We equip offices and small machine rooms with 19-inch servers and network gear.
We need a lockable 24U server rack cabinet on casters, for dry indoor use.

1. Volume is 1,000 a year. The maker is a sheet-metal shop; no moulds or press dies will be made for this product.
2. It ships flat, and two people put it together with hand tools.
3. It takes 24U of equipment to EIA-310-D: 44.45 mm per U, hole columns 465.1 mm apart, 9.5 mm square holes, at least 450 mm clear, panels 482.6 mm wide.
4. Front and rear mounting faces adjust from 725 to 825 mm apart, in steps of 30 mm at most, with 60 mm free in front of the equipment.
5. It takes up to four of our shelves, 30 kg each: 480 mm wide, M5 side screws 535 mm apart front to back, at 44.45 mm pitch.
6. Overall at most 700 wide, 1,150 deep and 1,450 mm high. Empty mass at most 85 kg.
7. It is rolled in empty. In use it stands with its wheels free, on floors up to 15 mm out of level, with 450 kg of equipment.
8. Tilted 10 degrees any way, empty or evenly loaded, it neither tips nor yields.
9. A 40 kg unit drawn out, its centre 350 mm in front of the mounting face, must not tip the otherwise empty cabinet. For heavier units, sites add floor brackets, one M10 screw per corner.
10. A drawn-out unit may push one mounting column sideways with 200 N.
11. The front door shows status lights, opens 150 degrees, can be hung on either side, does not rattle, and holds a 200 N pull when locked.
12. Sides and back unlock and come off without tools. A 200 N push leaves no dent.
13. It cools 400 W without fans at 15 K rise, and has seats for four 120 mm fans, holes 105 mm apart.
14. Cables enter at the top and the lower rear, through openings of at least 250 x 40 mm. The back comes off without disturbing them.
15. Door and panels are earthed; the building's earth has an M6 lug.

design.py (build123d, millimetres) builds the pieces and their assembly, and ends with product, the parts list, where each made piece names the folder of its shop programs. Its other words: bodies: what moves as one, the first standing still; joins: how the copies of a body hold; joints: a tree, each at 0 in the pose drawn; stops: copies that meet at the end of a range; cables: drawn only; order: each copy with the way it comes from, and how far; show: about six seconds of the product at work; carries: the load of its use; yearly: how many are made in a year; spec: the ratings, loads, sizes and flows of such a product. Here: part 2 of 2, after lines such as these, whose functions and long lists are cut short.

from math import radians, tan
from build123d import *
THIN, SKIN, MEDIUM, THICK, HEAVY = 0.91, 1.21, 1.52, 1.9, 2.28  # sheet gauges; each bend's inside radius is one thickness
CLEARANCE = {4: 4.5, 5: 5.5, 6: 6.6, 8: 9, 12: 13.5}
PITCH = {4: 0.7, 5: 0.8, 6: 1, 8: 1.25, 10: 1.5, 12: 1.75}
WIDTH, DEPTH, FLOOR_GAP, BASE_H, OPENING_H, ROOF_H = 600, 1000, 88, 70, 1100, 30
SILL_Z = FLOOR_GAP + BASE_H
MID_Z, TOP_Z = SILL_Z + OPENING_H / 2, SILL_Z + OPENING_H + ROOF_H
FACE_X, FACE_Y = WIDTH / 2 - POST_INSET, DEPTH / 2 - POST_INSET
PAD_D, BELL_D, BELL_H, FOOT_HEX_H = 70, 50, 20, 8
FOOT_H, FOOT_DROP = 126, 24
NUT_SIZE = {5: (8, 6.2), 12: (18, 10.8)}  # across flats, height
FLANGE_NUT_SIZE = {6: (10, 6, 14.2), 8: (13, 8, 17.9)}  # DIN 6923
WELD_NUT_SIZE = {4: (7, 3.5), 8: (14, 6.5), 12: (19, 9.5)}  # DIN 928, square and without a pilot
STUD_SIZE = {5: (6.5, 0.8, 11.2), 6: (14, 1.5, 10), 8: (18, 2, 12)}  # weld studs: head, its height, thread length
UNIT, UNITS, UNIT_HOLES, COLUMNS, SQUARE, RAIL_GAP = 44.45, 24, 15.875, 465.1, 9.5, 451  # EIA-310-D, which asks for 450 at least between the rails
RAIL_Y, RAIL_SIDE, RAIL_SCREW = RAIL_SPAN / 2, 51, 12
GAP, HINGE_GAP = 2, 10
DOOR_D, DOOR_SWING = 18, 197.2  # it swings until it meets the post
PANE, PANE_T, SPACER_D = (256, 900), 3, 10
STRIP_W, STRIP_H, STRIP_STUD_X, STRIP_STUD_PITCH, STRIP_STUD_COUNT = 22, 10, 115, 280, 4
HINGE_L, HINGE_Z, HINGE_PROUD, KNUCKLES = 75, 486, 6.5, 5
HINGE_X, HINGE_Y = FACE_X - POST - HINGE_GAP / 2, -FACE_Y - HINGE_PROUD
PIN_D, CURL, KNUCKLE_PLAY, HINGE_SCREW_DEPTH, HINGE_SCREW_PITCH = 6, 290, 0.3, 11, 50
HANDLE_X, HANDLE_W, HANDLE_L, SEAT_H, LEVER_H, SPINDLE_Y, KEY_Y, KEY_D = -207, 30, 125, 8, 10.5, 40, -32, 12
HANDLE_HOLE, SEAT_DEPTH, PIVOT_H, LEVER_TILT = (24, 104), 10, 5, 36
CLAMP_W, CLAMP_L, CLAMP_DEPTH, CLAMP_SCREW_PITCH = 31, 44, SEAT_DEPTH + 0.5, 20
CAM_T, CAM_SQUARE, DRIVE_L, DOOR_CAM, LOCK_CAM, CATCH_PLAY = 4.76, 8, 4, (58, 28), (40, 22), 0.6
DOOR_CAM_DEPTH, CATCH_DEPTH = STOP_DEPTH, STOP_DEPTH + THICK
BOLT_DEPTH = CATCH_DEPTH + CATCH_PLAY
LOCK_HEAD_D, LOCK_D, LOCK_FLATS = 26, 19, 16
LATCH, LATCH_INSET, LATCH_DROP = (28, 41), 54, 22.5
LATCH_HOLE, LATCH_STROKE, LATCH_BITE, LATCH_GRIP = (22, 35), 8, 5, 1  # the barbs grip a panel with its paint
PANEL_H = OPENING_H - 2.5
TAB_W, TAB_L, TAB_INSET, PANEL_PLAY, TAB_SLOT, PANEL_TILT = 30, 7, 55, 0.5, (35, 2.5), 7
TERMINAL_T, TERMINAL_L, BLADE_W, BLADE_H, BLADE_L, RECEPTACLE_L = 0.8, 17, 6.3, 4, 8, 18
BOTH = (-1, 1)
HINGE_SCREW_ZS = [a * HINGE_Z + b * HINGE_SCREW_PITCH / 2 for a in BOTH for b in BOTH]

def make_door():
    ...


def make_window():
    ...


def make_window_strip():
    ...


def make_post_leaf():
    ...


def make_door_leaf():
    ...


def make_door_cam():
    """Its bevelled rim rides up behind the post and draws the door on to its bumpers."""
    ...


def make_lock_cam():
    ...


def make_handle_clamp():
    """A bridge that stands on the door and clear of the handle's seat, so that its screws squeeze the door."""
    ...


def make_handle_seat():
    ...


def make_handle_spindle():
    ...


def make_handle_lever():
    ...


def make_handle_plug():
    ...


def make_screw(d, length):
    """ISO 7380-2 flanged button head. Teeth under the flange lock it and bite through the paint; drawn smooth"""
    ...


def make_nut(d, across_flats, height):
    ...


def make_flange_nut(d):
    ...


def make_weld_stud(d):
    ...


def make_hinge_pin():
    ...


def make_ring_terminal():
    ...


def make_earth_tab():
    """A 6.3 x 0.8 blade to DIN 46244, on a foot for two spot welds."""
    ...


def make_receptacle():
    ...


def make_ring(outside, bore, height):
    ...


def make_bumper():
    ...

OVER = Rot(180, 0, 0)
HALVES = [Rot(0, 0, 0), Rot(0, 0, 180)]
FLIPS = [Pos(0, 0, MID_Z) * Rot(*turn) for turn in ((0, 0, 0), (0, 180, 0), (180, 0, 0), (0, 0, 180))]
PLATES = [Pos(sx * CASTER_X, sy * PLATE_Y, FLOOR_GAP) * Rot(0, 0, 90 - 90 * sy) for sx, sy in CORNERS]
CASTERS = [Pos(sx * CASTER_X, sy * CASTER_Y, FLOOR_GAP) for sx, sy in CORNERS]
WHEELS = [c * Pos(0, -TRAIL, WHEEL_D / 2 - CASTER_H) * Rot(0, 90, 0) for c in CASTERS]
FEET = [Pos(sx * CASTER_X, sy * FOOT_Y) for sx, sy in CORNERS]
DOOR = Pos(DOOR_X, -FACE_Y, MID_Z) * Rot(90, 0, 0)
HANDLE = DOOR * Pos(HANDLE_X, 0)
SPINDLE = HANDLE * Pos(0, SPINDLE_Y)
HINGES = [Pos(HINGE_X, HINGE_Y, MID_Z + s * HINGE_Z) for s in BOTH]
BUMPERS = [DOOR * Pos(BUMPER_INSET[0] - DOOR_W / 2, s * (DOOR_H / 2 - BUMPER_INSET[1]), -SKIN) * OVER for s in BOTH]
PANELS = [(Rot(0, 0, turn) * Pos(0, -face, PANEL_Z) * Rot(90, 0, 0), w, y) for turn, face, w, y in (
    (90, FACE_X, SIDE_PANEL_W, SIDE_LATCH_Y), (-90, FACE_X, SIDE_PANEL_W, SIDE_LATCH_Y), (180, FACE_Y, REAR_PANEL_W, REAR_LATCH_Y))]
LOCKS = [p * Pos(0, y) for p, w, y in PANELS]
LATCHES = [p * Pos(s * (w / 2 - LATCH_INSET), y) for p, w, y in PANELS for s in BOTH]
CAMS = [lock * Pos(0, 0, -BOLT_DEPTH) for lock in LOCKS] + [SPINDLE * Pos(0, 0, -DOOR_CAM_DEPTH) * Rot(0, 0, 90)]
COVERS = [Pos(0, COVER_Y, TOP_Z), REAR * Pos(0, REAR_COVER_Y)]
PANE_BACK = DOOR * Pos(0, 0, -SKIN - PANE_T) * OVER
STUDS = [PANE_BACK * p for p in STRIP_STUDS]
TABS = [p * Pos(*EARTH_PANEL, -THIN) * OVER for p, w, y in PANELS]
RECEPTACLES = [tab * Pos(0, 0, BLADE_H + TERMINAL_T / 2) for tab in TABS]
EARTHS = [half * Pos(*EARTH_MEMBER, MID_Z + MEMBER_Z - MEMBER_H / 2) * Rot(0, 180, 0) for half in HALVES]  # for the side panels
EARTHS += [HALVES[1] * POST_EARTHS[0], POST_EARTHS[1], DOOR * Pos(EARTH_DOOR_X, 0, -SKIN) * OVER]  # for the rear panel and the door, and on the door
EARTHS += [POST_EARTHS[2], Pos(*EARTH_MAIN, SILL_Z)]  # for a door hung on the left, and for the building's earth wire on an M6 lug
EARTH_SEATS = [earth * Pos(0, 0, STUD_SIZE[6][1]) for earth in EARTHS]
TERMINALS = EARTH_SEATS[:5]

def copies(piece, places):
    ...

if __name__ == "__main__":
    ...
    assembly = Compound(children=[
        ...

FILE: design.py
        *copies(make_nut(LOCK_D, 22, 4), [lock * Pos(0, 0, -THIN) * OVER for lock in LOCKS]),  # Lock nut
        *copies(make_lock_cam(), CAMS[:3]),  # Lock cam
        CAMS[3] * make_door_cam(),  # Door cam-1

        *copies(make_screw(5, 10), [c * Pos(0, 0, -CAM_T) * OVER for c in CAMS]),  # Cam screw
        DOOR * make_door(),  # Door-1
        DOOR * Pos(0, 0, -SKIN - PANE_T) * make_window(),  # Window-1
        *copies(make_window_strip(), [PANE_BACK * h * Pos(STRIP_STUD_X, 0) for h in HALVES]),  # Window strip
        *copies(make_weld_stud(5), [p * Pos(0, 0, -PANE_T) for p in STUDS]),  # Window stud
        *copies(make_ring(SPACER_D, CLEARANCE[6], PANE_T), [p * Pos(0, 0, -PANE_T) for p in STUDS]),  # Window spacer
        *copies(make_nut(5, *NUT_SIZE[5]), [p * Pos(0, 0, SKIN) for p in STUDS]),  # Window nut
        HANDLE * make_handle_seat(),  # Handle seat-1
        SPINDLE * make_handle_spindle(),  # Handle spindle-1
        HANDLE * make_handle_lever(),  # Handle lever-1
        HANDLE * Pos(0, KEY_Y) * make_handle_plug(),  # Handle plug-1
        HANDLE * Pos(0, 0, -CLAMP_DEPTH) * OVER * make_handle_clamp(),  # Handle clamp-1
        *copies(make_screw(4, 10), [HANDLE * Pos(0, s * CLAMP_SCREW_PITCH / 2, -CLAMP_DEPTH - HEAVY) * OVER for s in BOTH]),  # Clamp screw
        *copies(make_post_leaf(), HINGES),  # Post leaf
        *copies(make_door_leaf(), [h * Rot(0, 180, 0) for h in HINGES]),  # Door leaf
        *copies(make_hinge_pin(), HINGES),  # Hinge pin
        *copies(make_screw(4, 6), [Pos(HINGE_X + s * (HINGE_GAP / 2 - THICK), HINGE_SCREW_DEPTH - FACE_Y, MID_Z + z) * Rot(0, -90 * s, 0) for s in BOTH for z in HINGE_SCREW_ZS]),  # Hinge screw
        *copies(make_bumper(), BUMPERS),  # Door bumper
        *copies(make_weld_stud(6), EARTHS),  # Earth stud
        *copies(make_ring_terminal(), TERMINALS),  # Ring terminal
        *copies(make_flange_nut(6), [p * Pos(0, 0, TERMINAL_T) for p in TERMINALS] + EARTH_SEATS[5:]),  # Earth nut
        *copies(make_earth_tab(), TABS),  # Earth tab
        *copies(make_receptacle(), RECEPTACLES),  # Earth receptacle
    ])


def named(piece, *numbers):
    return [f"{piece}-{n}" for n in numbers]


def run(piece, count, batch=0):
    """The names of count copies in a row, after batch rows of that length."""
    return named(piece, *range(batch * count + 1, (batch + 1) * count + 1))


def at(place, x=0, y=0, z=0):
    return [round(v, 3) for v in (place * Pos(x, y, z)).position]


def way(place, x=0, y=0, z=0):
    """A direction of the place, in the product's axes."""
    return at(Rot(*place.orientation), x, y, z)


def made(name, finish, material="steel DC01"):
    return {name: {"folder": name.lower().replace(" ", "_"), "material": material, "finish": finish}}


def bought(name, finish="zinc steel", material="steel", **more):
    return {"bought": name, "finish": finish, "material": material, **more}


def thread(male, d, start, end, y=0, pitch=None):
    return {"male": male, "d": d, "pitch": pitch or PITCH[d], "from": [0, y, start], "to": [0, y, end]}


def put(names, direction, travel=40):
    return {"put": names, "from": direction, "travel": travel}


def carry(names, *moves):
    """A step whose way, from its place outward, has several moves."""
    return {"put": names, "path": list(moves)}


def joint(name, kind, on, place, axis, **more):
    """A joint that moves the body of the same name."""
    return {"name": name, "type": kind, "on": on, "moves": name, "at": at(place), "axis": way(place, *axis), **more}


GREY, BLACK = "#d9d9d7 paint", "#1b1b1b paint"
CASTER, SWING_HANDLE = "heavy-duty swivel caster 65 x 28, plate 62 x 70, cast nylon wheel, 200 kg", "swing handle with lock, sprung lever, quarter turn"
CAM_LOCK, SLIDE_LATCH = "cam lock 19 x 23, quarter turn", "snap-in slide latch for 1 mm panels, spring return 10 N"
X, Y, Z = [1, 0, 0], [0, 1, 0], [0, 0, 1]
LEFT, FRONT, BELOW = [-1, 0, 0], [0, -1, 0], [0, 0, -1]
pieces, bodies, joins, joints, stops, cables = {}, {"frame": ["Base side-1"]}, [], [], [], []
for name in ("Base side", "Base end", "Right post", "Left post", "Bottom bar", "Lower member", "Upper member", "Roof", "Cable cover",
             "Side panel", "Panel rib", "Rear panel", "Door", "Window strip"):
    pieces |= made(name, GREY)
for name in ("Door cam", "Lock cam", "Handle clamp"):
    pieces |= made(name, "zinc steel", "mild steel S235")
pieces |= made("Post leaf", "zinc steel") | made("Door leaf", "zinc steel")
pieces |= made("Top bar", GREY, "mild steel S235") | made("Foot plate", GREY, "mild steel S235") | made("Mounting rail", BLACK) | made("Shelf upright", BLACK) | made("Window", "smoked dark grey clear", "acrylic")
for name, size in {"Window nut": "ISO7040 M5", "Foot lock nut": "ISO4032 M12", "Clinch nut": "CLINCH M6"}.items():
    pieces[name] = {"bought": size, "finish": "zinc steel"}
for name, (d, length) in {"Caster screw": (6, 10), "Member screw": (6, 10), "Rail screw": (6, 10), "Upright screw": (6, 10), "Frame bolt": (8, 12),
                          "Cover screw": (4, 8), "Hinge screw": (4, 6), "Clamp screw": (4, 10), "Cam screw": (5, 10)}.items():
    pieces[name] = bought(f"serrated flange button screw M{d}x{length}, hexagon socket, 10.9", threads=[thread(True, d, 0, -length)])
for name, d in {"Earth nut": 6, "Roof nut": 8}.items():
    pieces[name] = bought(f"serrated flange nut DIN 6923 M{d}", threads=[thread(False, d, 0, FLANGE_NUT_SIZE[d][1])])
for name, d in {"Cover weld nut": 4, "Base weld nut": 8, "Foot weld nut": 12}.items():
    pieces[name] = bought(f"square weld nut DIN 928 M{d}", GREY, threads=[thread(False, d, 0, WELD_NUT_SIZE[d][1])])
for name, (d, size) in {"Window stud": (5, "weld stud ISO 13918 PT M5x12"), "Earth stud": (6, "flat-head weld screw M6x10"), "Roof stud": (8, "flat-head weld screw M8x12")}.items():
    pieces[name] = bought(size, "steel", threads=[thread(True, d, STUD_SIZE[d][1], sum(STUD_SIZE[d][1:]))])

pieces |= {
    "Cage nut": bought("bonding cage nut M6 with paint-piercing teeth, for 9.5 square holes", threads=[thread(False, 6, 0, 5.5)]),
    "Hinge pin": bought("headed hinge pin 6x75, knurled"),
    "Ring terminal": bought("ring terminal M6 for 4 mm2 earth lead", "tin", "copper"),
    "Earth tab": bought("weld tab 6.3 x 0.8", "steel"),
    "Earth receptacle": bought("push-on clip receptacle 6.3 x 0.8 for 4 mm2 earth lead", "tin", "brass"),
    "Roof trim": bought("clip-on edge trim, U-section, 680 long", "black rubber", "rubber"),
    "Notch trim": bought("clip-on edge trim, U-section, 405 long", "black rubber", "rubber"),
    "Cover washer": {"bought": "NYLON M4", "finish": "white plastic"},
    "Window spacer": bought("spacer 10 x 6.6 x 3"),
    "Door bumper": bought("self-adhesive EPDM buffer 15 x 10 x 20", "black rubber", "rubber"),
    "Levelling foot": bought("levelling foot M12, pad 70, 500 kg, stem drilled for a 4 mm pin", "chrome", threads=[thread(True, 12, BELL_H + FOOT_HEX_H, FOOT_H)]),
    "Foot pin": bought("slotted spring pin ISO 8752 4x24"),
    "Caster plate": bought(CASTER, "blackened steel"),
    "Caster fork": bought(CASTER, "blackened steel"),
    "Caster wheel": bought(CASTER, "#202020 plastic", "PA6"),
    "Handle seat": bought(SWING_HANDLE, BLACK, "zinc", threads=[thread(False, 4, -SEAT_DEPTH, -1, s * CLAMP_SCREW_PITCH / 2) for s in BOTH]),
    "Handle spindle": bought(SWING_HANDLE, BLACK, "zinc", threads=[thread(False, 5, -DOOR_CAM_DEPTH - DRIVE_L, 10 - DOOR_CAM_DEPTH - DRIVE_L)]),
    "Handle lever": bought(SWING_HANDLE, BLACK, "zinc"),
    "Handle plug": bought(SWING_HANDLE, "chrome", "zinc"),
    "Lock barrel": bought(CAM_LOCK, "chrome", "zinc", threads=[thread(True, LOCK_D, 0, 0.2 - BOLT_DEPTH, pitch=1)]),
    "Lock plug": bought(CAM_LOCK, "chrome", "zinc", threads=[thread(False, 5, -BOLT_DEPTH - DRIVE_L, 10 - BOLT_DEPTH - DRIVE_L)]),
    "Lock nut": bought("thin nut M19x1", threads=[thread(False, LOCK_D, 0, 4, pitch=1)]),
    "Latch housing": bought(SLIDE_LATCH, "#1b1b1b plastic", "PA6"),
    "Latch slider": bought(SLIDE_LATCH, "#1b1b1b plastic", "acetal (POM)"),
}

# Base: nuts and earth studs are projection-welded, the ring is MIG-welded; threads, studs' heads and tabs are masked from the paint
# The foot plates are clamped flush in the jig, and their seams stop short of the casters' seats
NUT_HOSTS = ["Base side-2", "Base end-1", "Base end-1", "Base side-1", "Base side-1", "Base end-2", "Base end-2", "Base side-2"]
EARTH_HOSTS = run("Upper member", 2) + ["Right post-2", "Right post-1", "Door-1", "Left post-1", "Base end-2"]
base_nuts, earth_studs = dict(zip(run("Base weld nut", 8), NUT_HOSTS)), dict(zip(run("Earth stud", 7), EARTH_HOSTS))
joins += [[part, host, "weld"] for part, host in (base_nuts | earth_studs).items()]
joins += [[side, end, "weld"] for side in run("Base side", 2) for end in run("Base end", 2)]
studs_on = {host: [put([stud], way(place, *Z))] for (stud, host), place in zip(earth_studs.items(), EARTHS)}
order = [{"group": host, "steps": [{"put": [host]}, put([nut for nut, h in base_nuts.items() if h == host], BELOW, 80), *studs_on.get(host, [])]}
         for host in sorted(set(NUT_HOSTS))]
order += [{"put": ["@Base side-1"]}, put(["@Base end-1"], FRONT, 90), put(["@Base end-2"], Y, 90), put(["@Base side-2"], LEFT, 90),
          put(run("Foot plate", 4), BELOW), put(run("Foot weld nut", 4), BELOW)]

# End frames: MIG-welded in a jig
FRAME_POSTS = [(("Right post-1", 0), ("Left post-1", 1)), (("Right post-2", 3), ("Left post-2", 2))]

for i, (half, posts) in enumerate(zip(HALVES, FRAME_POSTS)):
    bars = [f"Bottom bar-{i + 1}", f"Top bar-{i + 1}"]
    for (post, flip), s in zip(posts, (1, -1)):
        nuts = run("Clinch nut", 4, flip)
        joins += [[nut, post, "press"] for nut in nuts] + [[post, bar, "weld"] for bar in bars]
        order += [{"group": post, "steps": [{"put": [post]}, carry(nuts, way(half, 0, -3, 0), way(half, -40 * s, 0, 0)), *studs_on.get(post, [])]}]
    order += [{"group": f"end frame {i + 1}", "steps": [{"put": [f"@{posts[0][0]}"]}, put(bars, way(half, *LEFT), 60), put([f"@{posts[1][0]}"], way(half, *LEFT), 60)]}]

# Casters and feet: a foot is screwed down to lift the wheels, and its lock nut is run up against the base
TURN = 360 / PITCH[12]
FOOT_RISE = SILL_Z - HEAVY - FOOT_H  # until the stem meets the top of the base; downward, the pin meets the foot plate
LOCK_RISE = FLOOR_GAP - WELD_NUT_SIZE[12][1] - BELL_H - FOOT_HEX_H - NUT_SIZE[12][1]
for n, (plate, caster, wheel, foot) in enumerate(zip(PLATES, CASTERS, WHEELS, FEET), 1):
    joins += [[f"Foot plate-{n}", f"Base side-{2 - n % 2}", "weld"], [f"Foot weld nut-{n}", f"Foot plate-{n}", "weld"], [f"Foot pin-{n}", f"Levelling foot-{n}", "press"]]
    bodies |= {f"swivel {n}": [f"Caster fork-{n}"], f"wheel {n}": [f"Caster wheel-{n}"], f"foot {n}": [f"Levelling foot-{n}", f"Foot pin-{n}"], f"lock nut {n}": [f"Foot lock nut-{n}"]}
    joints += [joint(f"swivel {n}", "hinge", "frame", caster, Z), joint(f"wheel {n}", "hinge", f"swivel {n}", wheel, Z),
               joint(f"foot {n}", "screw", "frame", foot, Z, pitch=PITCH[12], range=[-FOOT_DROP * TURN, FOOT_RISE * TURN]),
               joint(f"lock nut {n}", "screw", f"foot {n}", foot, Z, pitch=PITCH[12], range=[0, LOCK_RISE * TURN])]
    order += [put([f"Caster {part}-{n}" for part in ("plate", "fork", "wheel")], BELOW),
              *[carry(run("Caster screw", 2, 2 * n - 2 + k), [0, 0, -10.5], way(plate, 40 * s, 0, 0)) for k, s in enumerate(BOTH)],
              {"group": f"foot {n}", "steps": [{"put": [f"Levelling foot-{n}"]}, put([f"Foot lock nut-{n}"], Z, 100)]}, put([f"@foot {n}"], BELOW, 60),
              carry([f"Foot pin-{n}"], way(plate, 0, -70, 0), [0, 0, -100])]

# Frame, rails and roof. Each joint is bonded: a serrated head bites the one piece, and its nut is welded or clinched to the other, or bites it too
order += [put(["@end frame 1"], Z), put(["@end frame 2"], Z), put(run("Frame bolt", 8), Z)]
for half, lower, upper in zip(HALVES, run("Lower member", 2), run("Upper member", 2)):
    order += [{"group": upper, "steps": [{"put": [upper]}, *studs_on[upper]]}, put([lower], way(half, *X), 60), put([f"@{upper}"], way(half, *X), 60)]
order += [put(run("Member screw", 4, k), way(flip, 0, 1, 0), 20) for k, flip in enumerate(FLIPS)]
order += [put([f"Ring terminal-{n}"], way(EARTHS[n - 1], *Z), 20) for n in (1, 2, 3, 4)] + [put([f"Earth nut-{n}"], way(EARTHS[n - 1], *Z), 20) for n in (1, 2, 3, 4, 6, 7)]
for k, flip in enumerate(FLIPS):
    order += [put(run("Cage nut", 2, k) + run("Cage nut", 4, 2 + k), way(flip, *X), 50),
              carry([f"Mounting rail-{k + 1}", f"Shelf upright-{k + 1}"], way(flip, -60, 0, 0), [0, 0, OPENING_H + 50]),
              put(run("Rail screw", 2, k) + run("Upright screw", 4, k), way(flip, *LEFT))]
roof_parts = run("Roof stud", 8) + run("Cover weld nut", 2)
joins += [[part, "Roof-1", "weld"] for part in roof_parts] + [["Roof trim-1", "Roof-1", "clamp"]]
order += [{"group": "roof", "steps": [{"put": ["Roof-1"]}, put(roof_parts, BELOW), {"put": ["Roof trim-1"], "in_place": "threaded"}]}, put(["@roof"], Z)]
order += [carry(run("Roof nut", 4, i), [0, 0, -60], way(half, 0, -60, 0)) for i, half in enumerate(HALVES)]

handle, door_studs = [f"Handle {part}-1" for part in ("seat", "spindle", "lever", "plug")], run("Window stud", 8)
door_cam = ["Door cam-1", "Cam screw-4"]
joins += [[stud, "Door-1", "weld"] for stud in door_studs] + [[f"Hinge pin-{n}", f"Post leaf-{n}", "press"] for n in (1, 2)]
joins += [[bumper, "Door-1", "glue"] for bumper in run("Door bumper", 2)]
bodies |= {"door": ["Door-1", "Window-1", "Handle seat-1", "Handle clamp-1", "Earth stud-5", "Ring terminal-5", "Earth nut-5"] + door_studs + run("Window spacer", 8)
           + run("Window strip", 2) + run("Window nut", 8) + run("Clamp screw", 2) + run("Door leaf", 2) + run("Door bumper", 2) + run("Hinge screw", 4),
           "handle": ["Handle spindle-1"] + door_cam, "lever": ["Handle lever-1"], "key": ["Handle plug-1"]}
joints += [joint("door", "hinge", "frame", HINGES[0], Z, range=[0, DOOR_SWING], after={"key": 90, "lever": LEVER_TILT, "handle": 90}),
           joint("handle", "hinge", "door", SPINDLE, Z, range=[0, 90], after={"key": 90, "lever": LEVER_TILT}, holds_by=["Handle spindle-1", "Handle seat-1"]),
           joint("lever", "hinge", "handle", SPINDLE * Pos(0, 0, PIVOT_H), (-1, 0, 0), range=[0, LEVER_TILT], after={"key": 90}, holds_by=["Handle lever-1", "Handle spindle-1"]),
           joint("key", "hinge", "lever", HANDLE * Pos(0, KEY_Y), BELOW, range=[0, 90], holds_by=["Handle plug-1", "Handle lever-1"])]
stops += [{"joint": "door", "at": 0, "between": ["Door bumper-2", "Top bar-1"]}, {"joint": "door", "at": DOOR_SWING, "between": ["Door-1", "Right post-1"]}]
order += [put(run("Post leaf", 2), LEFT), put(run("Hinge screw", 4, 1), LEFT),
          {"group": "door", "steps": [{"put": ["Door-1"]}, put(door_studs + ["Earth stud-5"], Y), put(["Window-1"], Y), put(run("Window spacer", 8), Y),
                                      put(run("Window strip", 2), Y), put(run("Window nut", 8), Y), put(handle, FRONT), put(["Handle clamp-1"], Y),
                                      put(run("Clamp screw", 2), Y), put(run("Door leaf", 2), X), put(run("Hinge screw", 4), X),
                                      put(run("Door bumper", 2) + ["Ring terminal-5"], Y), put(["Earth nut-5"], Y)]},
          carry(["@door"], [0, -60, 0]) | {"turn": {"at": at(HINGES[0]), "axis": Z, "angle": 90}}, put(run("Hinge pin", 2), Z, HINGE_L + 5),
          *[carry([part], [0, 15, 0], [60, 0, 0], [0, DEPTH, 0]) for part in door_cam]]

# Panels: their ribs and earth tabs are spot-welded. Each is stood in the base and tipped shut.
# A tipped panel is lifted out of its slots; its joint gives only the tipping
for i, (side, sheet, (place, w, y)) in enumerate(zip(("right", "left", "rear"), ("Side panel-1", "Side panel-2", "Rear panel-1"), PANELS)):
    n, body, out, inward = i + 1, f"{side} panel", way(place, *Z), way(place, *BELOW)
    welded = [f"Panel rib-{n}", f"Earth tab-{n}"] + (run("Cover weld nut", 2, 1) if side == "rear" else [])
    pushed_on = {f"Earth receptacle-{n}": f"Earth tab-{n}"} | ({"Notch trim-1": sheet} if side == "rear" else {})
    housings, sliders, cam_parts = run("Latch housing", 2, i), run("Latch slider", 2, i), [f"Lock cam-{n}", f"Cam screw-{n}"]
    heel, released = place * Pos(0, 2 * THIN - PANEL_H / 2, -2 * THIN), {f"{side} lock": 90} | {f"{side} latch {k}": LATCH_STROKE for k in (1, 2)}
    joins += [[part, sheet, "weld"] for part in welded] + [[*pair, "clamp"] for pair in pushed_on.items()] + [[housing, sheet, "snap"] for housing in housings]
    bodies |= {body: [sheet, f"Lock barrel-{n}", f"Lock nut-{n}", *welded, *pushed_on, *housings], f"{side} lock": [f"Lock plug-{n}"] + cam_parts}
    joints += [joint(body, "hinge", "frame", heel, X, range=[0, PANEL_TILT], after=released, holds_by="hand"),
               joint(f"{side} lock", "hinge", body, LOCKS[i], BELOW, range=[0, 90], holds_by=[f"Lock plug-{n}", f"Lock barrel-{n}"])]
    order += [{"group": body, "steps": [{"put": [sheet]}, put(welded, inward), *[put([part], BELOW, 70) for part in pushed_on],
                                        put([f"Lock barrel-{n}", f"Lock plug-{n}"], out), put([f"Lock nut-{n}"], inward)]},
              carry([f"@{body}"], way(place * Rot(PANEL_TILT, 0, 0), 0, 12, 0), way(place, 0, 0, 60)) | {"turn": {"at": at(heel), "axis": way(place, *X), "angle": PANEL_TILT}}]
    for k, (housing, slider, latch) in enumerate(zip(housings, sliders, LATCHES[2 * i:]), 1):
        bodies[f"{side} latch {k}"] = [slider]
        joints += [joint(f"{side} latch {k}", "slide", body, latch, FRONT, range=[0, LATCH_STROKE], holds_by=[slider, housing])]
        order += [carry([housing, slider], way(place, 0, 0, 50)) | {"turn": {"at": at(latch, 0, LATCH[1] / 2), "axis": way(place, *LEFT), "angle": 30}}]
    reach = [[0, -65, 0], [0, 0, 200]] if side == "rear" else [way(place, 0, 0, -90), [0, DEPTH, 0]]  # through the roof's cable opening, or the open back
    order += [carry([part], way(place, 0, 0, -slip), [0, 0, -30], *reach) for part, slip in zip(cam_parts, (DRIVE_L + 0.2, 12))]
bodies["rear panel"] += ["Cable cover-2"] + run("Cover washer", 2, 1) + run("Cover screw", 2, 1)
for i, cover in enumerate(COVERS):
    order += [put(parts, way(cover, *Z)) for parts in (run("Cover washer", 2, i), [f"Cable cover-{i + 1}"], run("Cover screw", 2, i))]

# Earth leads hang in loops between the rails and the skin, outside the equipment's room
# With a panel tipped, its lead is pulled off the tab near its top edge; the order has the receptacle on beforehand
LOOPS = [((-8, 80, 120), Y)] * 2 + [((-27, 130, -0.5), (-0.8, 0, -0.6))] * 2
lead_ends = [r * Pos(0, RECEPTACLE_L) for r in RECEPTACLES] + [TERMINALS[4] * Pos(0, TERMINAL_L, 2.2)]
for body, end, start, (loop, heading) in zip(("right panel", "left panel", "rear panel", "door"), lead_ends, TERMINALS, LOOPS):
    course = [["frame", at(start, 0, TERMINAL_L, 2.2), way(start, *Y)], ["frame", at(start, *loop), way(start, *heading)], [body, at(end), way(end, *FRONT)]]
    cables += [{"d": 3.5, "finish": "#7fae2e plastic", "through": course}]

RATED_KG = 450
product = {
    "name": "24U server cabinet on casters", "yearly": 1000,
    "pieces": pieces, "bodies": bodies, "joins": joins, "joints": joints, "stops": stops, "cables": cables, "order": order,
    "carries": [{"on": run("Mounting rail", 4), "newtons": RATED_KG * 9.81}],
    "show": [{"move": {"key": 90, "right lock": 90}, "seconds": 0.6},
             {"move": {"lever": LEVER_TILT, "right latch 1": LATCH_STROKE, "right latch 2": LATCH_STROKE}, "seconds": 0.6},
             {"move": {"handle": 90}, "seconds": 0.8}, {"move": {"door": 150}, "seconds": 2}, {"move": {"right panel": PANEL_TILT}, "seconds": 1},
             {"move": {"door": 0, "right panel": 0}, "seconds": 1.5}],
    "spec": {"size": [WIDTH, DEPTH, TOP_Z], "grams": 73350, "rated_kg": RATED_KG, "air": {"in": BELOW, "watts": 400, "rise": 15},  # watts by natural draught
             "loads": [{"on": "Mounting rail-1", "newtons": 200, "way": LEFT, "at": [COLUMNS / 2, -RAIL_Y, MID_Z]}],  # sideways, from a unit that is drawn out
             "mates": [["Mounting rail-1", "rack 19 posts"], ["Roof-1", "fan 120 seat"]]},
}
